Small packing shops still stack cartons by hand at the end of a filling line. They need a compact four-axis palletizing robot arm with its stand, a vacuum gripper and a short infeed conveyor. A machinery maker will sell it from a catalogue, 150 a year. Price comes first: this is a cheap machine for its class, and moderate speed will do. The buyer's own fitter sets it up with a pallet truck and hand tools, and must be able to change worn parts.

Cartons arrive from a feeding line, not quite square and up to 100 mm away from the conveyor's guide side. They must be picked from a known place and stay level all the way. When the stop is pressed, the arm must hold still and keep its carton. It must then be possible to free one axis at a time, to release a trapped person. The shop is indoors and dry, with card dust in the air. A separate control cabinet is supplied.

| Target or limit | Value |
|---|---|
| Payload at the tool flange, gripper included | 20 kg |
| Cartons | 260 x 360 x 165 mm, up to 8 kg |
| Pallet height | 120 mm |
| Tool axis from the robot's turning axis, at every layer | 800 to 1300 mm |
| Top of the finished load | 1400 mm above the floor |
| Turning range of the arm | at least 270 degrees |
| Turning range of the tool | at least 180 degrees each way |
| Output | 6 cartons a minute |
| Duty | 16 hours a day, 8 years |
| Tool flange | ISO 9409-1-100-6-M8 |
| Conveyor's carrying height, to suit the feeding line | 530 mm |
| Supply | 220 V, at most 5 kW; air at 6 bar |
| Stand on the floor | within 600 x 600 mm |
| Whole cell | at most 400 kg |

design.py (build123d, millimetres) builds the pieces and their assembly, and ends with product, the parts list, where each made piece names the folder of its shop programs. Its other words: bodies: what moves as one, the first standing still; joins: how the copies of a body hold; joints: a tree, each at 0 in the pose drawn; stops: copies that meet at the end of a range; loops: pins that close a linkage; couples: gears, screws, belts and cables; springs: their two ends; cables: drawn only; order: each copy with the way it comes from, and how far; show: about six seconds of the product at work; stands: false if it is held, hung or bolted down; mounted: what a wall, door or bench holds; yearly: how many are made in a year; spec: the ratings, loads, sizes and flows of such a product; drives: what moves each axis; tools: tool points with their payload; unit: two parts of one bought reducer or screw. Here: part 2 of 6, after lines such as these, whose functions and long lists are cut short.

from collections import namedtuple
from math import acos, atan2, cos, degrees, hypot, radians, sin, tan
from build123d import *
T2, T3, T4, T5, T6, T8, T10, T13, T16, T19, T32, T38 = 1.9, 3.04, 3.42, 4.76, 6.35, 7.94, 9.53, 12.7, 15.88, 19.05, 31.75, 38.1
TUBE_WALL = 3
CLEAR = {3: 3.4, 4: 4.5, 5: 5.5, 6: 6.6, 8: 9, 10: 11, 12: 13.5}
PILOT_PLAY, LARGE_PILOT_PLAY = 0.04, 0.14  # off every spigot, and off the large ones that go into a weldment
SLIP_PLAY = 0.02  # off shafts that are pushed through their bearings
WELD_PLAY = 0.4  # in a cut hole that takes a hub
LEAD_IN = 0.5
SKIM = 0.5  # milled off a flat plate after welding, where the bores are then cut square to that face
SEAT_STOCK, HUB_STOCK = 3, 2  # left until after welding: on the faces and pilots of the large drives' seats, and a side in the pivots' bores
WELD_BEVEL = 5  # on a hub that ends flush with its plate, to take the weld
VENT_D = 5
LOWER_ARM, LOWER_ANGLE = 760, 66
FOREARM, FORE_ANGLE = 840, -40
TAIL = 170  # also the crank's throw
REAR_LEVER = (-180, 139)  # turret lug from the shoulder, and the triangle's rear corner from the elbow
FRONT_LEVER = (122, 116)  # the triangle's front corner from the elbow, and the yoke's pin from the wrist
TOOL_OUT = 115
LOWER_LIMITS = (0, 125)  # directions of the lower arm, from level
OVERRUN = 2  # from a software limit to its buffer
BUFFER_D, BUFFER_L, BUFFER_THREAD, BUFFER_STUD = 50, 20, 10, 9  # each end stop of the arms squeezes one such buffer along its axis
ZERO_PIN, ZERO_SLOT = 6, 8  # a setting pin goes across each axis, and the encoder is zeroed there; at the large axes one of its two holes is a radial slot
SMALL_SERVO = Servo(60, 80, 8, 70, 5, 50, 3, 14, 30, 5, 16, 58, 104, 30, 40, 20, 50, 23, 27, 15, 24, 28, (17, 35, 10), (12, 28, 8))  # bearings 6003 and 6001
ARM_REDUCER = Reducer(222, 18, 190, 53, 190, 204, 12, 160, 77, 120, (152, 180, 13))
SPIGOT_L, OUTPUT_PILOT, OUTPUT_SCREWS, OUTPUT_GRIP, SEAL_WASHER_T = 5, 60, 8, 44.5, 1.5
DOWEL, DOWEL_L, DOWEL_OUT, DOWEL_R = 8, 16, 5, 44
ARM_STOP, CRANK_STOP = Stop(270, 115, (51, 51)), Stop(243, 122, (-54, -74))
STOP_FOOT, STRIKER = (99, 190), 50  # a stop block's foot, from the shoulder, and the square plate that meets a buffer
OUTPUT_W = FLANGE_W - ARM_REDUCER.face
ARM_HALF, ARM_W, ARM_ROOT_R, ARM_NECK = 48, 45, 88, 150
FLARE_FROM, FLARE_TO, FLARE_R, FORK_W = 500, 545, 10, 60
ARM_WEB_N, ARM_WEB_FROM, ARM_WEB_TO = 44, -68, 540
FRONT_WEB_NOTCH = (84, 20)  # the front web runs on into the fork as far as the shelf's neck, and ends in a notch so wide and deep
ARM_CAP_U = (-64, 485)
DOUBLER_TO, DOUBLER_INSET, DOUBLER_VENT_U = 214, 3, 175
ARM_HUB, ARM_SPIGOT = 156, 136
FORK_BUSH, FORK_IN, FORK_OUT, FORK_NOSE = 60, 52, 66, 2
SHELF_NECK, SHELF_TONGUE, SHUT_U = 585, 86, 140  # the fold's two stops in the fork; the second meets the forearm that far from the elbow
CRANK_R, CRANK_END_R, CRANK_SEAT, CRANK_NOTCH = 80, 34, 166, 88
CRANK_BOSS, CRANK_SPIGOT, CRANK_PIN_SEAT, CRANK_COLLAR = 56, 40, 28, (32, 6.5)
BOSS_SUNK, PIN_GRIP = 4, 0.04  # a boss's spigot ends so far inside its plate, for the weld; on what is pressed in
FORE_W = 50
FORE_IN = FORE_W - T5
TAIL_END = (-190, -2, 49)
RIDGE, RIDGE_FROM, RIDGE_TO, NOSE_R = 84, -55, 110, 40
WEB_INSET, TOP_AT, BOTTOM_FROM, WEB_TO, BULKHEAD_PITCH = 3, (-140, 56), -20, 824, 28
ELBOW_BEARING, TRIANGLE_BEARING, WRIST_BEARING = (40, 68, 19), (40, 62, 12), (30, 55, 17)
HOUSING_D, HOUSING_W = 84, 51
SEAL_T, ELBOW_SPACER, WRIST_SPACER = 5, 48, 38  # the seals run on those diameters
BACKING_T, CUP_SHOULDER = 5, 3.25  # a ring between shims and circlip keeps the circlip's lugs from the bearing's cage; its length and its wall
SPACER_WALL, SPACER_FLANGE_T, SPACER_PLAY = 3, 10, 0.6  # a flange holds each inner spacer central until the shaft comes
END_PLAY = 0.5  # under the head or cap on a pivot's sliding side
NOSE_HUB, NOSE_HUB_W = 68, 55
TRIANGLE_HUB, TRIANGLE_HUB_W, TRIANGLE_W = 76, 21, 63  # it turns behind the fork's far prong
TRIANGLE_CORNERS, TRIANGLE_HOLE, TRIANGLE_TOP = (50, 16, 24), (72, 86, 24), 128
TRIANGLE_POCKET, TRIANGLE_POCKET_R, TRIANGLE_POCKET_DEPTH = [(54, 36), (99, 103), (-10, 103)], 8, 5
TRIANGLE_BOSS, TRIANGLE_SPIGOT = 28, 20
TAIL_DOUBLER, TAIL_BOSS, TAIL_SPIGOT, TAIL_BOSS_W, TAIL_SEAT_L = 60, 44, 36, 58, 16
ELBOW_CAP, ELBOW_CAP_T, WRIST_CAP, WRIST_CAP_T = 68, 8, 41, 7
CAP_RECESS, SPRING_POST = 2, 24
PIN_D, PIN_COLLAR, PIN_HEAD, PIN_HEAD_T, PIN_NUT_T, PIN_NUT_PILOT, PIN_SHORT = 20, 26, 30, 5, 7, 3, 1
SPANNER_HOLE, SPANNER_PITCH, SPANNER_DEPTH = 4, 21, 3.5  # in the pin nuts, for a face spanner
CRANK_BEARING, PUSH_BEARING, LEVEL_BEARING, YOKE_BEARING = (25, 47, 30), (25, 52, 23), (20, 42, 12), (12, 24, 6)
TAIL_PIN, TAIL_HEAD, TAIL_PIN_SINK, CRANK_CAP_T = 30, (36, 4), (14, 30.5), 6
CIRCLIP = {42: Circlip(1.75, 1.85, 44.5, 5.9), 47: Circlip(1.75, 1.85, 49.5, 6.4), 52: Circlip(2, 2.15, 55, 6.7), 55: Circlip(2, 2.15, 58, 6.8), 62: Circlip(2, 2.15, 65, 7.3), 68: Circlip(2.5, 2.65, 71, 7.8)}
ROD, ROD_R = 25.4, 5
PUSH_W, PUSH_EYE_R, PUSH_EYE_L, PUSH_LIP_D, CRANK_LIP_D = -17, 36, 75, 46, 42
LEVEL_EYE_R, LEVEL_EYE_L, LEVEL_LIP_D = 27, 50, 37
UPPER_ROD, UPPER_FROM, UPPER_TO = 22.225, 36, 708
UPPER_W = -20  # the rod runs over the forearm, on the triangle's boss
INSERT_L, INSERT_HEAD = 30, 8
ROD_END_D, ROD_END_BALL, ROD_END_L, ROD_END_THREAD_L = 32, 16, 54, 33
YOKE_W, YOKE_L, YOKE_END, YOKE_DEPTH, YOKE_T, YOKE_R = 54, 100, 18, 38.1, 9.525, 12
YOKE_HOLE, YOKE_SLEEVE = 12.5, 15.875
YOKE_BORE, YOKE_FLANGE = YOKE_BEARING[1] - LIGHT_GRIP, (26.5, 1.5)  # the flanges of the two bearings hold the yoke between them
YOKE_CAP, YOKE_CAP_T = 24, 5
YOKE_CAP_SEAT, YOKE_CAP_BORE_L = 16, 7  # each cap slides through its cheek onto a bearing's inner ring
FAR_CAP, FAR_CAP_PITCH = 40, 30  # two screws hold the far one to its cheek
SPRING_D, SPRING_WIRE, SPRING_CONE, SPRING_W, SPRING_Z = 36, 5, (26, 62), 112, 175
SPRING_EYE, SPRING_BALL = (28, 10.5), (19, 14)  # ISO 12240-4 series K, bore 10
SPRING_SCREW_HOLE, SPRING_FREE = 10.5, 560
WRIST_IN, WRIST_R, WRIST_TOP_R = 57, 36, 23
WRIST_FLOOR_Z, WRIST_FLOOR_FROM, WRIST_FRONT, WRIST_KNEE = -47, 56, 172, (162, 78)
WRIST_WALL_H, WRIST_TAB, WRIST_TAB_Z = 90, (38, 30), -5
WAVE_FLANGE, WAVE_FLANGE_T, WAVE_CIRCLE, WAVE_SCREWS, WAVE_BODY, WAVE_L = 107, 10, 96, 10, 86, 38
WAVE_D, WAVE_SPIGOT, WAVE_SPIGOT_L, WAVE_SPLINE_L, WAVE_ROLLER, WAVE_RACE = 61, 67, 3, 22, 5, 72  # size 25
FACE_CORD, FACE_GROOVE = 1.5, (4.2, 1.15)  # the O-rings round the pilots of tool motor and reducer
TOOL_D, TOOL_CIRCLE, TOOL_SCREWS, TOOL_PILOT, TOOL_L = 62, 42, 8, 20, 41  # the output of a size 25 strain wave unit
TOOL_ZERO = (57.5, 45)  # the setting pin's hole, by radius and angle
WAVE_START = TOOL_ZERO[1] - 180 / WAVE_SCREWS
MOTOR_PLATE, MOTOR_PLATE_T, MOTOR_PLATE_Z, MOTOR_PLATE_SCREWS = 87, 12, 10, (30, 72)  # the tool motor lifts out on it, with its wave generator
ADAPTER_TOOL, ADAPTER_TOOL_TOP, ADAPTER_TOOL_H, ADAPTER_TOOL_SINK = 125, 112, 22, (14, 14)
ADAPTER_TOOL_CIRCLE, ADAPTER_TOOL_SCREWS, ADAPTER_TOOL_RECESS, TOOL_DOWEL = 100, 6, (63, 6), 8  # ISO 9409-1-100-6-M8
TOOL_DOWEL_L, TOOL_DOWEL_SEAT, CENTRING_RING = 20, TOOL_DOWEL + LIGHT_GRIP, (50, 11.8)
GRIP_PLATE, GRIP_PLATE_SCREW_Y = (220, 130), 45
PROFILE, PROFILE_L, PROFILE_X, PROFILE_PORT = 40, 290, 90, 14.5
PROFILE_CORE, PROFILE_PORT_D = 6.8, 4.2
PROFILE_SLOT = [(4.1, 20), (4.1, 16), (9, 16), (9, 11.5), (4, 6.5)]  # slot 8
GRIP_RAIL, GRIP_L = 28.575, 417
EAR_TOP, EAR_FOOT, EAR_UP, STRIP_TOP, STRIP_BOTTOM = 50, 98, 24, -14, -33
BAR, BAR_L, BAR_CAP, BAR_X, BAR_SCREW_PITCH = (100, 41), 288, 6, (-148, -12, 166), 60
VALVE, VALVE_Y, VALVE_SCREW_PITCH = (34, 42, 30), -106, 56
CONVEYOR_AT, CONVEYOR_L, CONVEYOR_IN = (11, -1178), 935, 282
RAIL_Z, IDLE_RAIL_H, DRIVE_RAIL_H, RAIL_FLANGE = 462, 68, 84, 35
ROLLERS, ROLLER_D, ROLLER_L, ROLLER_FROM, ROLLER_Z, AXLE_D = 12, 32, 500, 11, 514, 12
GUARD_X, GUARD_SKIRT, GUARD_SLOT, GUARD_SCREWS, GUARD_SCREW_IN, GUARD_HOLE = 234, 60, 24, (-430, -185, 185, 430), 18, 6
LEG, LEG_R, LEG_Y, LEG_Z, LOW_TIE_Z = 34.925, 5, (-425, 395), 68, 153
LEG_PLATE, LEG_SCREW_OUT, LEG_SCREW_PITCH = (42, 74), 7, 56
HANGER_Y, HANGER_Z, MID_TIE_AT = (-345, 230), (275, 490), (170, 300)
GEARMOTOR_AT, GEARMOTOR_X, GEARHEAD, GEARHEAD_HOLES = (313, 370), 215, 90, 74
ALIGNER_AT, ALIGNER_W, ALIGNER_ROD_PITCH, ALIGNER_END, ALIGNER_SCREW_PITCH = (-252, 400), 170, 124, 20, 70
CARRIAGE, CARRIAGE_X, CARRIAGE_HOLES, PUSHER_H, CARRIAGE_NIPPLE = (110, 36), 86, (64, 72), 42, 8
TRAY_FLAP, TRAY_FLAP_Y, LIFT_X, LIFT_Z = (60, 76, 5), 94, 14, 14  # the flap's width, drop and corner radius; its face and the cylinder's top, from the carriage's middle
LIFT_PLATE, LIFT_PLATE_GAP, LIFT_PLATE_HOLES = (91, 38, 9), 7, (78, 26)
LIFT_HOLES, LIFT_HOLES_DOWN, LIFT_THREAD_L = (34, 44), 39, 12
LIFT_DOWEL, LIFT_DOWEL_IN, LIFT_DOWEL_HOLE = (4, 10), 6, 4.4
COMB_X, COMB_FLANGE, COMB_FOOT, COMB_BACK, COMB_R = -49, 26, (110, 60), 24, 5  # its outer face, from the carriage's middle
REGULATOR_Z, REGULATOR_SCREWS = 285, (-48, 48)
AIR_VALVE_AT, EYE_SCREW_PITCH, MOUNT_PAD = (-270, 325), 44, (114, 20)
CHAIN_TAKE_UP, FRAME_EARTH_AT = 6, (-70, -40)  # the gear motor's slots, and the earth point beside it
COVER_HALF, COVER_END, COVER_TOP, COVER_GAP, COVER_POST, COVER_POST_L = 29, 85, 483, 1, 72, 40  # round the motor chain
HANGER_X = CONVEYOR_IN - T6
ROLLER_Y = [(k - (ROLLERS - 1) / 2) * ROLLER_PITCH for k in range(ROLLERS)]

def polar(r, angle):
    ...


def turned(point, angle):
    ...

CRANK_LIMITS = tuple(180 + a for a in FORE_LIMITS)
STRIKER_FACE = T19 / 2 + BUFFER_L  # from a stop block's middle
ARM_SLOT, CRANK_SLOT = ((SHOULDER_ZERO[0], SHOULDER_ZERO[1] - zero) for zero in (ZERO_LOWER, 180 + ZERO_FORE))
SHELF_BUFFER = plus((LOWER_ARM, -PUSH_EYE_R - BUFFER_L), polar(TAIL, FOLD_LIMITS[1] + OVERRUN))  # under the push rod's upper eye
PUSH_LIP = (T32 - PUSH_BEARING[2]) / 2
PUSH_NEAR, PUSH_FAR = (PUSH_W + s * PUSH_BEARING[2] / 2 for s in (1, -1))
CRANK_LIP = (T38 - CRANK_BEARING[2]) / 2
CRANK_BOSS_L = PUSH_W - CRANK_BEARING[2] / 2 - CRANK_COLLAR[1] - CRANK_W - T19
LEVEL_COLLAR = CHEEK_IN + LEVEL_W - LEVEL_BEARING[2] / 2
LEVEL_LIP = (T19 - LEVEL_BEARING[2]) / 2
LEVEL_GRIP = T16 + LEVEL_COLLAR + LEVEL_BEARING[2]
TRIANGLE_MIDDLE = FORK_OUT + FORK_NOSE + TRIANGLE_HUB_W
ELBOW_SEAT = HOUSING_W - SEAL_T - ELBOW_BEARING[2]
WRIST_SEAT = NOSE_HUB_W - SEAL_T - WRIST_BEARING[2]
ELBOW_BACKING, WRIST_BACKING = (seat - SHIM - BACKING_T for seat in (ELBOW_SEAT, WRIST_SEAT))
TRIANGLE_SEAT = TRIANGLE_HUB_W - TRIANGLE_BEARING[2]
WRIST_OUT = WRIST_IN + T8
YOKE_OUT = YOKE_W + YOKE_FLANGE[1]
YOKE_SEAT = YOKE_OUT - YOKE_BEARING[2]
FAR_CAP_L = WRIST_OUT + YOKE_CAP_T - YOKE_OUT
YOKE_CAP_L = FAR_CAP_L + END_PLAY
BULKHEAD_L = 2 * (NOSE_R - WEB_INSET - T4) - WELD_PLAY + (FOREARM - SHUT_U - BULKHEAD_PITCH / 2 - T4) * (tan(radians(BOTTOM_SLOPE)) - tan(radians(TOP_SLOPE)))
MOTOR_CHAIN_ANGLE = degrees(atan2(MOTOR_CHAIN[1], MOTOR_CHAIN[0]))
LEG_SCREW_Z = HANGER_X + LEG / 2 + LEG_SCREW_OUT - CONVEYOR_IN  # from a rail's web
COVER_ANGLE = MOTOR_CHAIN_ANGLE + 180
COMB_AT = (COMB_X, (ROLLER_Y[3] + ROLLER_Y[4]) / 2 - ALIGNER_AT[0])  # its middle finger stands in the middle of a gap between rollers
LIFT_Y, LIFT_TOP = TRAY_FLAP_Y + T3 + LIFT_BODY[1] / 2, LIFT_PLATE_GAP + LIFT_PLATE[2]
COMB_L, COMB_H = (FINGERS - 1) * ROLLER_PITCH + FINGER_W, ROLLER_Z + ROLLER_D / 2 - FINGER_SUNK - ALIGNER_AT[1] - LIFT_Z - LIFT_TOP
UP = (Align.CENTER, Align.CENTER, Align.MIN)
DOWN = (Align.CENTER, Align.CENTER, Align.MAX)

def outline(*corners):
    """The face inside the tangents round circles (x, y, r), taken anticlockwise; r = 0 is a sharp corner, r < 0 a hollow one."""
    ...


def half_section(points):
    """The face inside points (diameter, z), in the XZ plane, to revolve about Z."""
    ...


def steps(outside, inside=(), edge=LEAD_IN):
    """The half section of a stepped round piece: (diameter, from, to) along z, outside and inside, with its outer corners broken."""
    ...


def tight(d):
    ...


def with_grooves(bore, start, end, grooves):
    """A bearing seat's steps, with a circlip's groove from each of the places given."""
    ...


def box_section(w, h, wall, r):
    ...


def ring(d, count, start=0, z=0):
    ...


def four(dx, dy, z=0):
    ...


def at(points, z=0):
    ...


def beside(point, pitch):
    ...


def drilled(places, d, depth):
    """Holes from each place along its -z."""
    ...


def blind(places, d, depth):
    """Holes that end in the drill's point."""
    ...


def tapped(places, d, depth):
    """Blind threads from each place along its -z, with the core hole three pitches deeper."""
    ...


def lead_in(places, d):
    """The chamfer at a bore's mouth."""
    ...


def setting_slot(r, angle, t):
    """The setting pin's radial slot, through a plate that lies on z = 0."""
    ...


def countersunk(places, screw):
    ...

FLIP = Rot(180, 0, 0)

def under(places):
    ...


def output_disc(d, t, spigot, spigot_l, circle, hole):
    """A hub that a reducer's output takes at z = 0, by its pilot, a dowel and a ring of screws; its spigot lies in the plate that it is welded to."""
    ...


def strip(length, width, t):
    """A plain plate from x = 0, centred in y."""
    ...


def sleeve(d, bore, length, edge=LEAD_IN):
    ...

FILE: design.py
# ================================================================ lower arm and crank
FLARE = degrees(atan2(FORK_W - ARM_W, FLARE_TO - FLARE_FROM))
FLARE_BENDS = (FLARE_FROM - (FLARE_R + T8) * tan(radians(FLARE / 2)), FLARE_TO + FLARE_R * tan(radians(FLARE / 2)))  # where the flat ends, and begins again


def arm_plan(inset, end):
    """The lower arm's side, from its round root to the corners that end it."""
    half = ARM_HALF - inset
    return outline((0, 0, ARM_ROOT_R - inset), (ARM_NECK, -half, 0), *end, (ARM_NECK, half, 0))


def make_arm_side():
    """Its inner face lies on z = 0, and two bends set its end out as a prong of the fork."""
    far, rise, (first, second) = LOWER_ARM + ARM_HALF, FORK_W - ARM_W, FLARE_BENDS
    face = outline((-ARM_ROOT_R, 0, 0), (first, T8 + FLARE_R, T8 + FLARE_R), (second, rise - FLARE_R, -FLARE_R), (far, rise, 0), (far, rise + T8, 0),
                   (second, rise - FLARE_R, FLARE_R + T8), (first, T8 + FLARE_R, -FLARE_R), (-ARM_ROOT_R, T8, 0))
    with BuildPart() as p:
        extrude(Plane.XZ * face, ARM_ROOT_R, both=True)
        extrude(arm_plan(0, [(LOWER_ARM, 0, ARM_HALF)]), 2 * (rise + T8), both=True, mode=Mode.INTERSECT)
        drilled([Pos(LOWER_ARM, 0, rise + T8)], FORK_BUSH + WELD_PLAY, T8)
        drilled([Pos(0, 0, T8)], OUTPUT_PILOT, T8)
    return p.part


def between_sides(start, end):
    """The corners along one side of a plate that fills the lower arm from start, through the flare, to end."""
    half, slope = ARM_W - T8, tan(radians(FLARE))
    return [(start, half), (FLARE_FROM + 1, half), *((u, half + (min(u, FLARE_TO + 1) - FLARE_FROM - 1) * slope) for u in sorted({min(end, FLARE_TO + 1), end}))]


def mirrored(side):
    return [(u, -w) for u, w in side] + side[::-1]


def make_arm_web():
    with BuildPart() as p:
        with BuildSketch():
            Polygon(*mirrored(between_sides(ARM_WEB_FROM, ARM_WEB_TO)), align=None)
        extrude(amount=T5)
    return p.part


def make_arm_front_web():
    """With the shelf it boxes the fork's prongs in beyond their bends. The notch clears the fold's buffer, and lets the welds run out on two narrow horns."""
    width, depth = FRONT_WEB_NOTCH
    with BuildPart() as p:
        with BuildSketch():
            Polygon(*mirrored(between_sides(ARM_WEB_FROM, SHELF_NECK)), align=None)
            with Locations((SHELF_NECK, 0)):
                SlotOverall(width, 2 * depth, rotation=90, mode=Mode.SUBTRACT)
        extrude(amount=T5)
    return p.part


def make_stop_shelf():
    """Its tongue reaches between the forearm's sides, with the buffer that the push rod's eye lands on when the arms open."""
    tongue = [(SHELF_NECK, SHELF_TONGUE / 2), (SHELF_BUFFER[0] + BUFFER_D / 2, SHELF_TONGUE / 2)]
    with BuildPart() as p:
        with BuildSketch():
            Polygon(*mirrored(between_sides(ARM_CAP_U[1] + T5, SHELF_NECK) + tongue), align=None)
        extrude(amount=T13)
        drilled([Pos(SHELF_BUFFER[0], -PUSH_W, T13)], BUFFER_THREAD, T13)
    return p.part


def make_stop_bar():
    """Across the fork, with the buffer that the forearm's bottom lands on when the arms shut."""
    with BuildPart() as p:
        Box(BUFFER_D, 2 * (FORK_W - T8), T16, align=UP)
        drilled([Pos(0, 0, T16)], BUFFER_THREAD, T16)
    return p.part


def meetings(stop, limits):
    """Where a link sees its stop block at each end of its range, and the side that the link then lies on."""
    return [(stop.angle - limits[1] - OVERRUN, -1), (stop.angle - limits[0] + OVERRUN, 1)]


def lobes(stop, limits):
    """The two lobes on a link's root that carry its strikers."""
    back = STRIKER_FACE + T13
    corners = [(40, back), (stop.r + STRIKER / 2, back), (stop.r + 5, back + 40), (55, 105), (0, 70)]
    with BuildSketch() as s:
        for angle, side in meetings(stop, limits):
            Polygon(*[turned((x, side * y), angle) for x, y in corners[::side]], align=None)
    return s.sketch


def make_striker():
    with BuildPart() as p:
        Box(STRIKER, STRIKER, T13, align=UP)
    return p.part


def make_arm_bulkhead():
    with BuildPart() as p:
        with BuildSketch():
            Rectangle(2 * (ARM_W - T8), 2 * (ARM_WEB_N - T5))
            Circle(VENT_D / 2, mode=Mode.SUBTRACT)
        extrude(amount=T5)
    return p.part


def make_arm_doubler():
    half, ears = ARM_HALF - DOUBLER_INSET, lobes(ARM_STOP, LOWER_LIMITS)
    with BuildPart() as p:
        with BuildSketch():
            add(arm_plan(DOUBLER_INSET, [(DOUBLER_TO, -half, 0), (DOUBLER_TO, half, 0)]))
            add(ears)
        extrude(amount=T13)
        drilled([Pos(0, 0, T13)], ARM_SPIGOT + WELD_PLAY, T13)
        drilled([Pos(DOUBLER_VENT_U, 0, T13)], VENT_D, T13)
        setting_slot(*ARM_SLOT, T13)
    return p.part


def make_arm_hub():
    return output_disc(ARM_HUB, OUTPUT_W - ARM_W - T13, ARM_SPIGOT, SPIGOT_L, ARM_REDUCER.output, 10)


def make_near_fork_bush():
    """The elbow shaft's thick end slides in it."""
    return sleeve(FORK_BUSH, ELBOW_SPACER, FORK_OUT - FORK_IN)


def make_fork_bush():
    """The far one, which the shaft's stack is clamped on; its nose bears on the triangle's bearing."""
    length = FORK_OUT - FORK_IN
    with BuildPart() as p:
        revolve(steps([(FORK_BUSH, 0, length), (TRIANGLE_BEARING[0] + 2 * SPACER_WALL, length, length + FORK_NOSE)], [(ELBOW_BEARING[0], 0, length + FORK_NOSE)]))
    return p.part


def make_crank():
    """The reducer's output takes it in the skimmed seat at z = 0; the notch lets a buffer reach the striker beside its arm."""
    ears, (angle, side), back = lobes(CRANK_STOP, CRANK_LIMITS), meetings(CRANK_STOP, CRANK_LIMITS)[0], STRIKER_FACE + T13
    with BuildPart() as p:
        with BuildSketch():
            add(outline((0, 0, CRANK_R), (TAIL, 0, CRANK_END_R)))
            add(ears)
            Polygon(*[turned((x, side * y), angle) for x, y in ((CRANK_NOTCH, back), (TAIL, back), (TAIL, -back), (CRANK_NOTCH, -back))], align=None, mode=Mode.SUBTRACT)
        extrude(amount=T19)
        drilled([FLIP], CRANK_SEAT, SKIM)
        drilled([Pos(0, 0, T19)], OUTPUT_PILOT, T19)
        lead_in([Pos(0, 0, SKIM) * FLIP], OUTPUT_PILOT)
        drilled(ring(ARM_REDUCER.output, OUTPUT_SCREWS, 22.5, T19), 10, T19)
        drilled([Pos(DOWEL_R, 0, T19)], DOWEL, T19)
        drilled([Pos(TAIL, 0, T19)], CRANK_SPIGOT + WELD_PLAY, T19)
        setting_slot(*CRANK_SLOT, T19)
    return p.part


def make_crank_boss():
    """Welded on the crank at z = 0; the crank pin is pressed into it."""
    with BuildPart() as p:
        revolve(steps([(CRANK_SPIGOT, BOSS_SUNK - T19, 0), (CRANK_BOSS, 0, CRANK_BOSS_L)], [(CRANK_PIN_SEAT, BOSS_SUNK - T19, CRANK_BOSS_L)]))
    return p.part


# ================================================================ forearm and triangle
def forearm_side(top, pin):
    with BuildPart() as p:
        extrude(outline(TAIL_END, (FOREARM, 0, NOSE_R), *top), T5)
        drilled([Pos(0, 0, T5)], HOUSING_D + WELD_PLAY, T5)
        drilled([Pos(FOREARM, 0, T5)], NOSE_HUB + WELD_PLAY, T5)
        drilled([Pos(-TAIL, 0, T5)], pin, T5)
    return p.part


def make_forearm_near_side():
    return forearm_side([(RIDGE_TO, RIDGE - 60, 60), (RIDGE_FROM, RIDGE - 40, 40)], TAIL_PIN + 2 * HUB_STOCK)


def make_forearm_far_side():
    # It has no ridge, for the triangle's boss to pass
    return forearm_side([(TOP_AT[0], TOP_AT[1] + WEB_INSET - 30, 30)], TAIL_SPIGOT + WELD_PLAY)


def make_tail_doubler():
    """The tail pin's seat, welded inside the near side."""
    with BuildPart() as p:
        Cylinder(TAIL_DOUBLER / 2, T10, align=UP)
        drilled([Pos(0, 0, T10)], TAIL_PIN, T10)
    return p.part


def make_tail_boss():
    """Welded in the far side, it takes the tail pin's end and its screw; the bearing is clamped on its nose at z = 0."""
    nose, (collar, collar_l), plate, end = PUSH_BEARING[0], CRANK_COLLAR, FORE_IN + PUSH_FAR, TAIL_BOSS_W + PUSH_FAR
    with BuildPart() as p:
        revolve(steps([(collar, 0, collar_l), (TAIL_BOSS, collar_l, plate), (TAIL_SPIGOT, plate, end)], [(nose, 0, TAIL_SEAT_L), (0, TAIL_SEAT_L, end)]))
        drilled([Pos(0, 0, end)], 8, end)
    return p.part


def make_forearm_top():
    return strip(WEB_TO - TOP_AT[0], 2 * FORE_IN, T4)


def make_forearm_bottom():
    return strip(WEB_TO - BOTTOM_FROM, 2 * FORE_IN, T4)


def make_forearm_bulkhead():
    return strip(BULKHEAD_L, 2 * FORE_IN, T4)


def bearing_tube(d, half, bore, seat, bevel=0):
    """A hub bored right through, with the grooves of two circlips whose outer faces lie seat from the middle; bevel: on both ends, for flush welds."""
    wall = seat - CIRCLIP[bore].thick
    with BuildPart() as p:
        revolve(steps([(d, -half, half)], with_grooves(bore, -half, half, [-wall - CIRCLIP[bore].width, wall])))
        if bevel:
            revolve([half_section([(d - 2 * bevel, s * half), (d, s * half), (d, s * (half - bevel))]) for s in (1, -1)], mode=Mode.SUBTRACT)
    return p.part


def make_elbow_housing():
    """Its welds fill the bevels, 4 deep, and are ground flush with the sides, which run close to the fork's prongs."""
    return bearing_tube(HOUSING_D, HOUSING_W, ELBOW_BEARING[1], ELBOW_BACKING, WELD_BEVEL)


def make_nose_hub():
    return bearing_tube(NOSE_HUB, NOSE_HUB_W, WRIST_BEARING[1], WRIST_BACKING)


def backing_ring(bore, length, edge=0.3):
    """A cup's shoulder, centred by the hub's bore; the bearing's cage runs free inside it."""
    return sleeve(bore - 0.2, bore - 2 * CUP_SHOULDER, length, edge)


def make_elbow_backing_ring():
    return backing_ring(ELBOW_BEARING[1], BACKING_T)


def make_wrist_backing_ring():
    return backing_ring(WRIST_BEARING[1], BACKING_T)


def make_triangle():
    """A pocket in its near face leaves a rim round the front corner."""
    hub, front, rear = TRIANGLE_CORNERS
    with BuildPart() as p:
        extrude(outline((0, 0, hub), (*FRONT_LEVER, front), (0, TRIANGLE_TOP + 60, -60), (*REAR_LEVER, rear)), T16)
        extrude(Pos(0, 0, T16) * outline(*((x, y, TRIANGLE_POCKET_R) for x, y in TRIANGLE_POCKET)), TRIANGLE_POCKET_DEPTH, dir=(0, 0, -1), mode=Mode.SUBTRACT)
        drilled([Pos(0, 0, T16)], TRIANGLE_HUB + WELD_PLAY, T16)
        drilled(at([REAR_LEVER], T16), PIN_D, T16)
        drilled(at([FRONT_LEVER], T16), TRIANGLE_SPIGOT + WELD_PLAY, T16)
        drilled(at([TRIANGLE_HOLE[:2]], T16), TRIANGLE_HOLE[2], T16)
    return p.part


def make_triangle_hub():
    return bearing_tube(TRIANGLE_HUB, TRIANGLE_HUB_W, TRIANGLE_BEARING[1], TRIANGLE_SEAT)


def make_triangle_boss():
    """Welded on the triangle at z = 0; the rod end's ball is clamped on its top."""
    top = TRIANGLE_W + UPPER_W - ROD_END_BALL / 2
    with BuildPart() as p:
        revolve(steps([(TRIANGLE_SPIGOT, BOSS_SUNK - T16, 0), (TRIANGLE_BOSS, 0, top)]))
        tapped([Pos(0, 0, top)], 12, 28)
    return p.part


def shaft(journals, screw, depth):
    """A pivot's shaft from its journals (diameter, from, to), with a thread in each end."""
    with BuildPart() as p:
        revolve(steps([(d - SLIP_PLAY, a, b) for d, a, b in journals], edge=1))
        tapped([Pos(0, 0, journals[-1][2]), Pos(0, 0, journals[0][1]) * FLIP], screw, depth)
    return p.part


def make_elbow_shaft():
    """The far cap draws its shoulder, the cones, the far prong and the triangle's bearings together; its thick end slides in the near prong."""
    shoulder = HOUSING_W - SEAL_T
    return shaft([(ELBOW_BEARING[0], PIN_SHORT - TRIANGLE_MIDDLE - TRIANGLE_HUB_W, shoulder), (ELBOW_SPACER, shoulder, FORK_OUT + END_PLAY + CAP_RECESS)], 10, 22)


def make_wrist_shaft():
    """The far cap draws its shoulder, the cones and the far cheek together; its thick end slides in the near cheek."""
    shoulder = NOSE_HUB_W - SEAL_T
    return shaft([(WRIST_BEARING[0], PIN_SHORT - WRIST_OUT, shoulder), (WRIST_SPACER, shoulder, WRIST_OUT + END_PLAY)], 8, 18)


def make_elbow_spacer():
    return sleeve(ELBOW_SPACER, ELBOW_BEARING[0] + 0.2, FORK_IN - HOUSING_W + SEAL_T)


def make_wrist_spacer():
    return sleeve(WRIST_SPACER, WRIST_BEARING[0] + 0.2, WRIST_IN - NOSE_HUB_W + SEAL_T)


def inner_spacer(bearing, half):
    """Between two inner rings; its flange lies in the hub's bore."""
    d, flange = bearing[0] + 2 * SPACER_WALL, SPACER_FLANGE_T / 2
    with BuildPart() as p:
        revolve(steps([(d, -half, -flange), (bearing[1] - SPACER_PLAY, -flange, flange), (d, flange, half)], [(bearing[0] + 0.2, -half, half)]))
    return p.part


def make_housing_spacer():
    return inner_spacer(ELBOW_BEARING, ELBOW_SEAT)


def make_triangle_spacer():
    return inner_spacer(TRIANGLE_BEARING, TRIANGLE_SEAT)


def make_nose_spacer():
    return inner_spacer(WRIST_BEARING, WRIST_SEAT)


def sunk_cap(outside, screw):
    """A cap or pin with a seat for a countersunk screw in its top."""
    top = outside[-1][2]
    with BuildPart() as p:
        revolve(steps(outside))
        drilled([Pos(0, 0, top)], CLEAR[screw], top - outside[0][1])
        countersunk([Pos(0, 0, top)], screw)
    return p.part


def make_elbow_cap():
    return sunk_cap([(TRIANGLE_BEARING[0] + 2 * SPACER_WALL, 0, 1), (ELBOW_CAP, 1, ELBOW_CAP_T)], 10)


def make_spring_cap():
    """The elbow's near cap, drawn out into the post that the ball of the spring's eye is clamped on."""
    top = SPRING_W - SPRING_BALL[1] / 2 - FORK_OUT - END_PLAY
    with BuildPart() as p:
        revolve(steps([(ELBOW_CAP, 0, ELBOW_CAP_T), (SPRING_POST, ELBOW_CAP_T, top)], [(ELBOW_SPACER + PILOT_PLAY, 0, CAP_RECESS), (SPRING_SCREW_HOLE, CAP_RECESS, top)]))
    return p.part


def make_wrist_cap():
    return sunk_cap([(WRIST_CAP, 0, WRIST_CAP_T)], 8)


# ================================================================ rods
def make_pin_nut():
    """It bears at z = 0, and its pilot goes into the bore that the pin lies in."""
    with BuildPart() as p:
        revolve(steps([(PIN_D - SLIP_PLAY, -PIN_NUT_PILOT, 0), (PIN_COLLAR, 0, 1), (PIN_HEAD, 1, PIN_NUT_T)], [(8, -PIN_NUT_PILOT, PIN_NUT_T)]))
        blind(ring(SPANNER_PITCH, 2, 90, PIN_NUT_T), SPANNER_HOLE, SPANNER_DEPTH)
    return p.part


def make_levelling_pin():
    """A hollow pin that its screw draws toward the nut; its head bears at z = 0."""
    return sunk_cap([(PIN_D - SLIP_PLAY, PIN_NUT_PILOT + PIN_SHORT - LEVEL_GRIP, 0), (PIN_COLLAR, 0, 1), (PIN_HEAD, 1, PIN_HEAD_T)], 8)

def make_levelling_spacer():
    """Its nose at z = 0 bears on the inner ring, and its body lies in the eye's lip."""
    with BuildPart() as p:
        revolve(steps([(PIN_COLLAR, 0, 1), (LEVEL_LIP_D - SPACER_PLAY, 1, LEVEL_COLLAR)], [(PIN_D + 0.2, 0, LEVEL_COLLAR)]))
    return p.part


TAIL_PIN_TOP = FORE_W + END_PLAY + TAIL_HEAD[1] - PUSH_NEAR


def make_push_pin():
    """The tail pin, held in both sides of the forearm; its shoulder at z = 0 clamps the bearing on the tail boss."""
    end, neck = PIN_SHORT - PUSH_BEARING[2] - TAIL_SEAT_L, TAIL_PIN_TOP - TAIL_HEAD[1]
    with BuildPart() as p:
        revolve(steps([(PUSH_BEARING[0] - SLIP_PLAY, end, 0), (TAIL_PIN - SLIP_PLAY, 0, neck), (TAIL_HEAD[0], neck, TAIL_PIN_TOP)]))
        drilled([Pos(0, 0, TAIL_PIN_TOP)], CLEAR[8], TAIL_PIN_TOP - end)
        drilled([Pos(0, 0, TAIL_PIN_TOP)], *TAIL_PIN_SINK)
    return p.part


def make_crank_pin():
    """Solid, and pressed into the crank's boss up to its collar; the bearing lies on that at z = 0."""
    (collar, collar_l), top = CRANK_COLLAR, CRANK_BEARING[2] - PIN_SHORT
    end = PIN_SHORT + BOSS_SUNK - T19 - CRANK_BOSS_L - collar_l
    with BuildPart() as p:
        revolve(steps([(CRANK_PIN_SEAT + PIN_GRIP, end, -collar_l), (collar, -collar_l, 0), (CRANK_BEARING[0] - SLIP_PLAY, 0, top)]))
        tapped([Pos(0, 0, top)], 8, 15)
    return p.part


def make_crank_pin_cap():
    return sunk_cap([(CRANK_COLLAR[0], 0, CRANK_CAP_T)], 8)


def rod_eye(r, length, t, bore):
    """A drop-shaped eye; the rod's tube is welded to its flat at +x."""
    with BuildPart() as p:
        extrude(outline((0, 0, r), (length, -ROD / 2 - 1, 0), (length, ROD / 2 + 1, 0)), t)
        revolve(half_section([(0, 0), *((d, z) for d, *ends in bore for z in ends), (0, t)]), mode=Mode.SUBTRACT)
        lead_in([Pos(0, 0, t)], bore[-1][0])
    return p.part


def make_crank_eye():
    """The push rod's lower eye; its two-row bearing is rigid, and keeps the rod from rolling."""
    seat = with_grooves(CRANK_BEARING[1], CRANK_LIP, T38, [CRANK_LIP + CRANK_BEARING[2]])
    return rod_eye(PUSH_EYE_R, PUSH_EYE_L, T38, [(CRANK_LIP_D, 0, CRANK_LIP), *seat])


def make_push_eye():
    """The upper one, whose bearing aligns itself to the tail pin."""
    seat = with_grooves(PUSH_BEARING[1], PUSH_LIP, T32, [PUSH_LIP + PUSH_BEARING[2]])
    return rod_eye(PUSH_EYE_R, PUSH_EYE_L, T32, [(PUSH_LIP_D, 0, PUSH_LIP), *seat])


def make_levelling_eye():
    seat = with_grooves(LEVEL_BEARING[1], LEVEL_LIP, T19, [LEVEL_LIP + LEVEL_BEARING[2]])
    return rod_eye(LEVEL_EYE_R, LEVEL_EYE_L, T19, [(LEVEL_LIP_D, 0, LEVEL_LIP), *seat])


def rod_tube(thick, length):
    with BuildPart() as p:
        extrude(box_section(ROD, thick, TUBE_WALL, ROD_R), length)
        drilled([Pos(0, -thick / 2, length / 2) * Rot(90, 0, 0)], 4, TUBE_WALL)  # vent
    return p.part


def make_push_tube():
    return rod_tube(ROD, LOWER_ARM - 2 * PUSH_EYE_L)


def make_levelling_tube():
    return rod_tube(T19, LOWER_ARM - 2 * LEVEL_EYE_L)


def make_upper_tube():
    return sleeve(UPPER_ROD, UPPER_ROD - 2 * TUBE_WALL, UPPER_TO - UPPER_FROM - 2 * INSERT_HEAD, 0)


def make_rod_insert():
    with BuildPart() as p:
        revolve(steps([(UPPER_ROD - 2 * TUBE_WALL - 0.2, -INSERT_L, -INSERT_HEAD), (22, -INSERT_HEAD, 0)], [(12, -INSERT_L, 0)], 0))
    return p.part


def make_yoke():
    """A U of flat bar that reaches from the upper rod to both cheeks of the wrist; its pin lies along z."""
    x, y, inside = YOKE_R + YOKE_T - YOKE_L, YOKE_W - YOKE_T - YOKE_R, YOKE_W - YOKE_T
    face = outline((x, -y, YOKE_R + YOKE_T), (YOKE_END, -YOKE_W, 0), (YOKE_END, -inside, 0), (x, -y, -YOKE_R), (x, y, -YOKE_R), (YOKE_END, inside, 0), (YOKE_END, YOKE_W, 0), (x, y, YOKE_R + YOKE_T))
    with BuildPart() as p:
        extrude(Plane.XZ * face, YOKE_DEPTH / 2, both=True)
        drilled([Pos(0, 0, YOKE_W)], YOKE_BORE, 2 * YOKE_W)
        drilled([Pos(-YOKE_L, 0, UPPER_W) * Rot(0, -90, 0)], YOKE_HOLE, YOKE_T)
    return p.part


def make_yoke_pin():
    half = YOKE_OUT + YOKE_CAP_BORE_L - PIN_SHORT
    return shaft([(YOKE_BEARING[0], -half, half)], 6, 15)


def make_yoke_sleeve():
    return sleeve(YOKE_SLEEVE, YOKE_BEARING[0] + 0.2, 2 * YOKE_SEAT, 0.5)


def yoke_cap(head, length):
    """Its shank is the pin's seat in the cheek, and its nose at z = 0 bears on the inner ring."""
    shank, neck, bore = YOKE_CAP_SEAT - PILOT_PLAY, length - YOKE_CAP_T, YOKE_BEARING[0] + SLIP_PLAY
    with BuildPart() as p:
        revolve(half_section([(bore + 1, 0), (shank - 1, 0), (shank, 1.5), (shank, neck), (head - 1, neck), (head, neck + LEAD_IN), (head, length - LEAD_IN),
                              (head - 1, length), (CLEAR[6], length), (CLEAR[6], YOKE_CAP_BORE_L), (bore, YOKE_CAP_BORE_L), (bore, LEAD_IN)]))
        countersunk([Pos(0, 0, length)], 6)
    return p.part


def make_yoke_cap():
    """The near one, which floats in its cheek."""
    return yoke_cap(YOKE_CAP, YOKE_CAP_L)


def make_far_yoke_cap():
    """Its flange holds the pin's stack in place and against turning."""
    cap = yoke_cap(FAR_CAP, FAR_CAP_L)
    with BuildPart() as p:
        add(cap)
        drilled(ring(FAR_CAP_PITCH, 2, 0, FAR_CAP_L), CLEAR[4], YOKE_CAP_T)
    return p.part


# ================================================================ wrist
def wrist_cheek(bore, screws=()):
    with BuildPart() as p:
        extrude(outline((0, 0, WRIST_R), (WRIST_FLOOR_FROM, WRIST_FLOOR_Z, 0), (WRIST_FRONT, WRIST_FLOOR_Z, 0), (WRIST_FRONT, WRIST_FLOOR_Z + WRIST_WALL_H, 0),
                        (*WRIST_KNEE, 0), (*FRONT_LEVER, WRIST_TOP_R)), T8)
        drilled([Pos(0, 0, T8)], bore, T8)
        drilled(at([FRONT_LEVER], T8), YOKE_CAP_SEAT, T8)
        lead_in([Pos(0, 0, T8)], bore)
        if screws:
            drilled(at(screws, T8), 4, T8)
    return p.part


def make_near_wrist_cheek():
    return wrist_cheek(WRIST_SPACER)


def make_wrist_cheek():
    """The far one, which the shaft's stack is clamped on."""
    return wrist_cheek(WRIST_BEARING[0], beside(FRONT_LEVER, FAR_CAP_PITCH))


def make_wrist_floor():
    """Its bore centres the motor's plate above and the reducer below, and lets the wave generator pass."""
    with BuildPart() as p:
        with BuildSketch():
            with Locations((WRIST_FLOOR_FROM - TOOL_OUT, 0)):
                Rectangle(WRIST_FRONT - WRIST_FLOOR_FROM, 2 * WRIST_IN, align=(Align.MIN, Align.CENTER))
            Circle(WAVE_SPIGOT / 2, mode=Mode.SUBTRACT)
        extrude(amount=T19)
        drilled([Pos(0, 0, T19)], MOTOR_PLATE + 1, T19 - SKIM - MOTOR_PLATE_Z)
        drilled([FLIP], WAVE_FLANGE + 2, SKIM)
        drilled([Pos(0, 0, SKIM + MOTOR_PLATE_Z), Pos(0, 0, SKIM) * FLIP], WAVE_SPIGOT + FACE_GROOVE[0], FACE_GROOVE[1])
        drilled(ring(WAVE_CIRCLE, WAVE_SCREWS, WAVE_START, T19), 5, T19)
        drilled(four(*MOTOR_PLATE_SCREWS, T19), 4, T19)
        drilled(at([polar(*TOOL_ZERO)], T19), ZERO_PIN, T19)
    return p.part


def make_tool_motor_plate():
    """It lies in the wrist's floor at z = 0; its top fits a 60 mm servo."""
    top = Pos(0, 0, MOTOR_PLATE_T)
    with BuildPart() as p:
        revolve(steps([(WAVE_SPIGOT - PILOT_PLAY, -SPIGOT_L, 0), (MOTOR_PLATE, 0, MOTOR_PLATE_T)], [(SMALL_SERVO.pilot, -SPIGOT_L, MOTOR_PLATE_T)]))
        drilled([top], SMALL_SERVO.pilot + FACE_GROOVE[0], FACE_GROOVE[1])
        drilled(four(*MOTOR_PLATE_SCREWS, MOTOR_PLATE_T), CLEAR[4], MOTOR_PLATE_T)
        tapped(ring(SMALL_SERVO.circle, 4, 45, MOTOR_PLATE_T), SMALL_SERVO.screw, 7.5)
    return p.part


def make_wrist_wall():
    return strip(WRIST_WALL_H, 2 * WRIST_OUT - 8, T6)


def make_hose_tab():
    with BuildPart() as p:
        with BuildSketch():
            Rectangle(*WRIST_TAB, align=(Align.MIN, Align.CENTER))
            with Locations((WRIST_TAB[0] - 11, 0)):
                Circle(3.25, mode=Mode.SUBTRACT)
        extrude(amount=T6)
    return p.part


# ================================================================ gripper
def make_tool_adapter():
    """Its top at z = 0 fits the strain wave unit's output, and its underside is the ISO 9409-1-100-6-M8 flange."""
    h, pilot, (recess, deep) = ADAPTER_TOOL_H, TOOL_PILOT - PILOT_PLAY, ADAPTER_TOOL_RECESS
    screws = under(ring(TOOL_CIRCLE, TOOL_SCREWS, 22.5, -h))
    with BuildPart() as p:
        revolve(half_section([(0, deep - h), (recess, deep - h), (recess, LEAD_IN - h), (recess + 1, -h), (ADAPTER_TOOL - 1, -h), (ADAPTER_TOOL, LEAD_IN - h), (ADAPTER_TOOL, -8),
                              (ADAPTER_TOOL_TOP, 0), (pilot, 0), (pilot, 3.5), (pilot - 1, 4), (0, 4)]))
        drilled(screws, CLEAR[8], h)
        drilled(screws, *ADAPTER_TOOL_SINK)
        drilled(under(ring(ADAPTER_TOOL_CIRCLE, ADAPTER_TOOL_SCREWS, 30, -h)), 8, h)
        drilled([Pos(ADAPTER_TOOL_CIRCLE / 2, 0, 0)], TOOL_DOWEL_SEAT, h)
        drilled(at([polar(*TOOL_ZERO)]), ZERO_PIN, h)
    return p.part


def make_centring_ring():
    return sleeve(ADAPTER_TOOL_RECESS[0] - PILOT_PLAY, *CENTRING_RING)


def make_gripper_plate():
    with BuildPart() as p:
        with BuildSketch():
            RectangleRounded(*GRIP_PLATE, 6)
            Circle(CENTRING_RING[0] / 2, mode=Mode.SUBTRACT)
        extrude(amount=T13)
        drilled([Pos(0, 0, T13)], ADAPTER_TOOL_RECESS[0], CENTRING_RING[1] / 2)
        lead_in([Pos(0, 0, T13)], ADAPTER_TOOL_RECESS[0])
        drilled(ring(ADAPTER_TOOL_CIRCLE, ADAPTER_TOOL_SCREWS, 30, T13), CLEAR[8], T13)
        drilled([Pos(ADAPTER_TOOL_CIRCLE / 2, 0, T13)], tight(TOOL_DOWEL), T13)
        drilled(four(2 * PROFILE_X, 2 * GRIP_PLATE_SCREW_Y, T13), CLEAR[6], T13)
    return p.part


def profile_outline():
    """A 40 x 40 profile with a slot in each side."""
    half = PROFILE / 2
    side = [(half, half - 1), (half - 1, half), *PROFILE_SLOT, *((-x, y) for x, y in PROFILE_SLOT[::-1])]
    return [q for turn in range(4) for x, y in side for q in [((x, y), (-y, x), (-x, -y), (y, -x))[turn]]]


def make_gripper_profile():
    ends = [Pos(0, 0, PROFILE_L / 2), Pos(0, 0, -PROFILE_L / 2) * FLIP]
    with BuildPart() as p:
        with BuildSketch():
            Polygon(*profile_outline(), align=None)
            Circle(PROFILE_CORE / 2, mode=Mode.SUBTRACT)
            with GridLocations(2 * PROFILE_PORT, 2 * PROFILE_PORT, 2, 2):
                Circle(PROFILE_PORT_D / 2, mode=Mode.SUBTRACT)
        extrude(amount=PROFILE_L / 2, both=True)
        drilled([end * port for end in ends for port in four(2 * PROFILE_PORT, 2 * PROFILE_PORT)], 5, 13)
    return p.part


def make_gripper_side():
    """A strip with two ears that close the profiles' ends."""
    with BuildPart() as p:
        with BuildSketch():
            with Locations((0, STRIP_BOTTOM)):
                Rectangle(GRIP_L, STRIP_TOP - STRIP_BOTTOM, align=(Align.CENTER, Align.MIN))
            with Locations((-PROFILE_X, 0), (PROFILE_X, 0)):
                Polygon((-EAR_FOOT / 2, STRIP_TOP), (EAR_FOOT / 2, STRIP_TOP), (EAR_TOP / 2, EAR_UP), (-EAR_TOP / 2, EAR_UP), align=None)
                with GridLocations(PROFILE_PORT, PROFILE_PORT, 3, 3):
                    Circle(3, mode=Mode.SUBTRACT)
        extrude(amount=T5)
    return p.part


BAR_SCREWS_X = [x + s * BAR_SCREW_PITCH / 2 for x in BAR_X for s in (-1, 1)]


def make_gripper_rail():
    hung = under(at([(-PROFILE_X, 0), (PROFILE_X, 0)], -GRIP_RAIL))
    with BuildPart() as p:
        Box(GRIP_L, GRIP_RAIL, GRIP_RAIL, align=DOWN)
        drilled(at([(x, 0) for x in BAR_SCREWS_X]), CLEAR[6], GRIP_RAIL)
        drilled(hung, CLEAR[6], GRIP_RAIL)
        countersunk(hung, 6)
    return p.part


# ================================================================ conveyor
def channel(length, height, flange, t):
    """A channel along x: its web lies on z = 0 from y = 0 to height, and both flanges rise from it."""
    a, b = 2 * t, height - 2 * t
    face = outline((a, a, a), (b, a, a), (height, flange, 0), (height - t, flange, 0), (b, a, -t), (a, a, -t), (t, flange, 0), (0, flange, 0))
    with BuildPart() as p:
        extrude(Plane.YZ * face, length / 2, both=True)
    return p.part


def leg_screws(way):
    """The holes in a rail's lower flange; way: how the rail's x runs along the conveyor."""
    return [Pos(way * y + s * LEG_SCREW_PITCH / 2, 0, LEG_SCREW_Z) * Rot(90, 0, 0) for y in LEG_Y for s in (-1, 1)]


def make_idle_rail():
    with BuildPart() as p:
        add(channel(CONVEYOR_L, IDLE_RAIL_H, RAIL_FLANGE, T3))
        drilled(leg_screws(-1), CLEAR[6], T3)
        drilled(at([(y, ROLLER_Z - RAIL_Z) for y in ROLLER_Y], T3), CLEAR[6], T3)
    return p.part


def make_drive_rail():
    with BuildPart() as p:
        add(channel(CONVEYOR_L, DRIVE_RAIL_H, RAIL_FLANGE, T3))
        drilled(leg_screws(1), CLEAR[6], T3)
        drilled(at([(y, ROLLER_Z - RAIL_Z) for y in ROLLER_Y], T3), CLEAR[6], T3)
        drilled([Pos(y, DRIVE_RAIL_H, RAIL_FLANGE - GUARD_SCREW_IN) * Rot(-90, 0, 0) for y in GUARD_SCREWS], CLEAR[5], T3)
    return p.part


GUARD_W = CONVEYOR_IN + RAIL_FLANGE - GUARD_X
GUARD_SLOT_DOWN = RAIL_Z + DRIVE_RAIL_H + T2 - ROLLER_Z


def make_chain_guard():
    """Upside down: its top lies on z = 0, and its skirt, slotted for the rollers' necks, rises at y = 0."""
    r = 2 * T2
    face = outline((r, r, r), (GUARD_W, 0, 0), (GUARD_W, T2, 0), (r, r, -T2), (T2, GUARD_SKIRT, 0), (0, GUARD_SKIRT, 0))
    with BuildPart() as p:
        extrude(Plane.YZ * face, CONVEYOR_L / 2, both=True)
        with BuildSketch(Plane.XZ):
            with Locations(*[(y, GUARD_SLOT_DOWN + GUARD_SKIRT / 2) for y in ROLLER_Y]):
                SlotCenterToCenter(GUARD_SKIRT, GUARD_SLOT, rotation=90)
        extrude(amount=-T2, mode=Mode.SUBTRACT)
        drilled(at([(y, GUARD_W - GUARD_SCREW_IN) for y in GUARD_SCREWS], T2), GUARD_HOLE, T2)
    return p.part


def make_conveyor_leg():
    with BuildPart() as p:
        extrude(box_section(LEG, LEG, TUBE_WALL, LEG_R), RAIL_Z - T5 - LEG_Z)
    return p.part


LEG_SCREWS = [(-LEG_SCREW_OUT, s * LEG_SCREW_PITCH / 2) for s in (-1, 1)]


def make_leg_plate():
    """Closes a leg's top, flush with its inner side, and is screwed under the rail."""
    with BuildPart() as p:
        with BuildSketch():
            with Locations(((LEG - LEG_PLATE[0]) / 2, 0)):
                RectangleRounded(*LEG_PLATE, 3)
        extrude(amount=T5)
        drilled(at(LEG_SCREWS, T5), CLEAR[6], T5)
    return p.part


def make_leg_end():
    with BuildPart() as p:
        with BuildSketch():
            RectangleRounded(LEG, LEG, LEG_R)
        extrude(amount=T10)
        drilled([Pos(0, 0, T10)], 12, T10)
    return p.part


def make_conveyor_tie():
    with BuildPart() as p:
        extrude(box_section(LEG, LEG, TUBE_WALL, LEG_R), 2 * HANGER_X)
        drilled([Pos(0, -LEG / 2, HANGER_X) * Rot(90, 0, 0)], 4, TUBE_WALL)  # vent
    return p.part


def make_hanger():
    """Hangs from a rail, and carries an end of the aligner; x runs along the conveyor, and y is the height."""
    (y0, y1), (z0, z1) = HANGER_Y, HANGER_Z
    with BuildPart() as p:
        extrude(outline((y0 + 8, z0 + 8, 8), (y1 - 8, z0 + 8, 8), (y1, z1, 0), (y0, z1, 0)), T6)
        drilled(at(beside(ALIGNER_AT, ALIGNER_SCREW_PITCH), T6), CLEAR[8], T6)
        drilled(at(beside(AIR_VALVE_AT, VALVE_SCREW_PITCH), T6), 6, T6)
    return p.part


def make_mounting_pad():
    """Welded on a thin tube, it gives thread to the regulator or to the carton sensor."""
    with BuildPart() as p:
        with BuildSketch():
            RectangleRounded(*MOUNT_PAD, 3)
        extrude(amount=T8)
        drilled(at([(x, 0) for x in REGULATOR_SCREWS] + beside((0, 0), EYE_SCREW_PITCH), T8), 5, T8)
    return p.part


COVER_POSTS = [polar(s * COVER_POST, COVER_ANGLE) for s in (-1, 1)]


def cover_reach(across, level):
    """How far from the gear motor a line beside the motor chain reaches that height."""
    return (level - GEARMOTOR_AT[1] - across * cos(radians(COVER_ANGLE))) / sin(radians(COVER_ANGLE))


def make_gearmotor_plate():
    """Its tongue runs up behind the motor chain, as the back of that chain's cover."""
    back = MID_TIE_AT[0] + LEG / 2 - GEARMOTOR_AT[0]
    low, half = MID_TIE_AT[1] - LEG / 2 - GEARMOTOR_AT[1], GEARHEAD / 2
    with BuildPart() as p:
        extrude(outline((back, low, 0), (half, low + 6, 6), (half, half, 6), (-half, half, 6), (back, low + LEG, 0)), T6)
        with BuildSketch():
            Polygon(*[turned(corner, COVER_ANGLE) for corner in ((0, -COVER_HALF), *((cover_reach(n, COVER_TOP - 2), n) for n in (-COVER_HALF, COVER_HALF)), (0, COVER_HALF))], align=None)
        extrude(amount=T6)
        with BuildSketch():
            SlotCenterToCenter(CHAIN_TAKE_UP, 36, rotation=MOTOR_CHAIN_ANGLE)
            with GridLocations(GEARHEAD_HOLES, GEARHEAD_HOLES, 2, 2):
                SlotCenterToCenter(CHAIN_TAKE_UP, CLEAR[6], rotation=MOTOR_CHAIN_ANGLE)
        extrude(amount=T6, mode=Mode.SUBTRACT)
        drilled(at([FRAME_EARTH_AT, *COVER_POSTS], T6), 5, T6)
    return p.part


COVER_H, COVER_WEB_HALF, COVER_WEB_FROM = T2 + COVER_POST_L - COVER_GAP, COVER_HALF - 2 * T2, 2 * T2 - COVER_END
COVER_WEB_TO = [cover_reach(s * COVER_WEB_HALF, COVER_TOP) for s in (1, -1)]


def cover_web():
    """The flat between the bends; x runs up the chain, and the top is cut level."""
    with BuildSketch() as s:
        Polygon((COVER_WEB_FROM, -COVER_WEB_HALF), (COVER_WEB_TO[0], -COVER_WEB_HALF), (COVER_WEB_TO[1], COVER_WEB_HALF), (COVER_WEB_FROM, COVER_WEB_HALF), align=None)
        with GridLocations(2 * COVER_POST, 1, 2, 1):
            Circle(CLEAR[5] / 2, mode=Mode.SUBTRACT)
    return s.sketch


def make_motor_chain_cover():
    """A trough round the motor chain and its sprocket, from under the chain guard; its web lies on z = 0."""
    web, r, half = cover_web(), 2 * T2, COVER_WEB_HALF
    wall = Face(Wire([Edge.make_line((0, T2), (0, 0)), Edge.make_tangent_arc((0, 0), (1, 0), (r, r)), Edge.make_line((r, r), (r, COVER_H)), Edge.make_line((r, COVER_H), (T2, COVER_H)),
                      Edge.make_line((T2, COVER_H), (T2, r)), Edge.make_tangent_arc((T2, r), (0, -1), (0, T2))]))
    with BuildPart() as p:
        extrude(web, T2)
        for start, out, along, length in (((COVER_WEB_FROM, -half), (0, -1, 0), (-1, 0, 0), COVER_WEB_FROM - COVER_WEB_TO[0]),
                                          ((COVER_WEB_FROM, half), (0, 1, 0), (1, 0, 0), COVER_WEB_TO[1] - COVER_WEB_FROM),
                                          ((COVER_WEB_FROM, 1 - half), (-1, 0, 0), (0, 1, 0), 2 * half - 2)):
            extrude(Plane(start, x_dir=out, z_dir=along) * wall, length, dir=along)
    return p.part


def lift_holes(pattern):
    """Holes for four screws and two dowels on a face of the guided cylinder."""
    with BuildSketch(mode=Mode.PRIVATE) as s:
        with GridLocations(*pattern, 2, 2):
            Circle(CLEAR[6] / 2)
        with GridLocations(LIFT_HOLES[0], 1, 2, 1):
            Circle(LIFT_DOWEL_HOLE / 2)
    return s.sketch


FLAP_MIDDLE = CARRIAGE[0] / 2 - LIFT_X


def tray_flap():
    """The flat of the flap, which hangs from its bend at y = 0."""
    with BuildSketch() as s:
        Rectangle(TRAY_FLAP[0], TRAY_FLAP[1] - T3, align=(Align.CENTER, Align.MAX))
        fillet(s.vertices().group_by(Axis.Y)[0], TRAY_FLAP[2])
        with Locations((0, LIFT_Z - LIFT_HOLES_DOWN - CARRIAGE[1] / 2 + T3)):
            add(lift_holes(LIFT_HOLES), mode=Mode.SUBTRACT)
    return s.sketch


def make_pusher_tray():
    """A channel on the carriage; its floor runs on at the back, and is bent down to carry the comb's cylinder."""
    flap, bend_x = tray_flap(), TRAY_FLAP_Y - T3
    with BuildPart() as p:
        add(channel(ALIGNER_W, CARRIAGE[0], PUSHER_H, T3))
        with BuildSketch(Plane.YZ.offset(bend_x)) as neck:
            with Locations((FLAP_MIDDLE, T3 / 2)):
                Rectangle(TRAY_FLAP[0], T3)
        extrude(amount=ALIGNER_W / 2 - bend_x)
        revolve(neck.sketch, Axis((bend_x, 0, -T3), (0, 1, 0)), 90)
        extrude(Plane((TRAY_FLAP_Y, FLAP_MIDDLE, -T3), x_dir=(0, 1, 0), z_dir=(1, 0, 0)) * flap, T3)
        drilled([Pos(0, CARRIAGE[0] / 2) * s for s in four(*CARRIAGE_HOLES[::-1], T3)], CLEAR[6], T3)
        drilled([Pos(0, CARRIAGE[0] / 2, T3)], CARRIAGE_NIPPLE + 2, T3)
    return p.part


def comb_foot():
    """The flat that lies on the cylinder's plate, from the bend at y = 2 t; a flange runs the comb's whole length."""
    x, (out, wide) = COMB_AT[1] - LIFT_Y, COMB_FOOT
    with BuildSketch() as s:
        with Locations((0, 2 * T5)):
            Rectangle(COMB_L, COMB_FLANGE - 2 * T5, align=(Align.CENTER, Align.MIN))
        with Locations((x, 2 * T5)):
            Rectangle(wide, out - 2 * T5, align=(Align.CENTER, Align.MIN))
        fillet(s.vertices().filter_by_position(Axis.Y, 3 * T5, 2 * out), COMB_R)
        with Locations((x, LIFT_X - COMB_AT[0])):
            add(lift_holes(LIFT_PLATE_HOLES), rotation=90, mode=Mode.SUBTRACT)
    return s.sketch
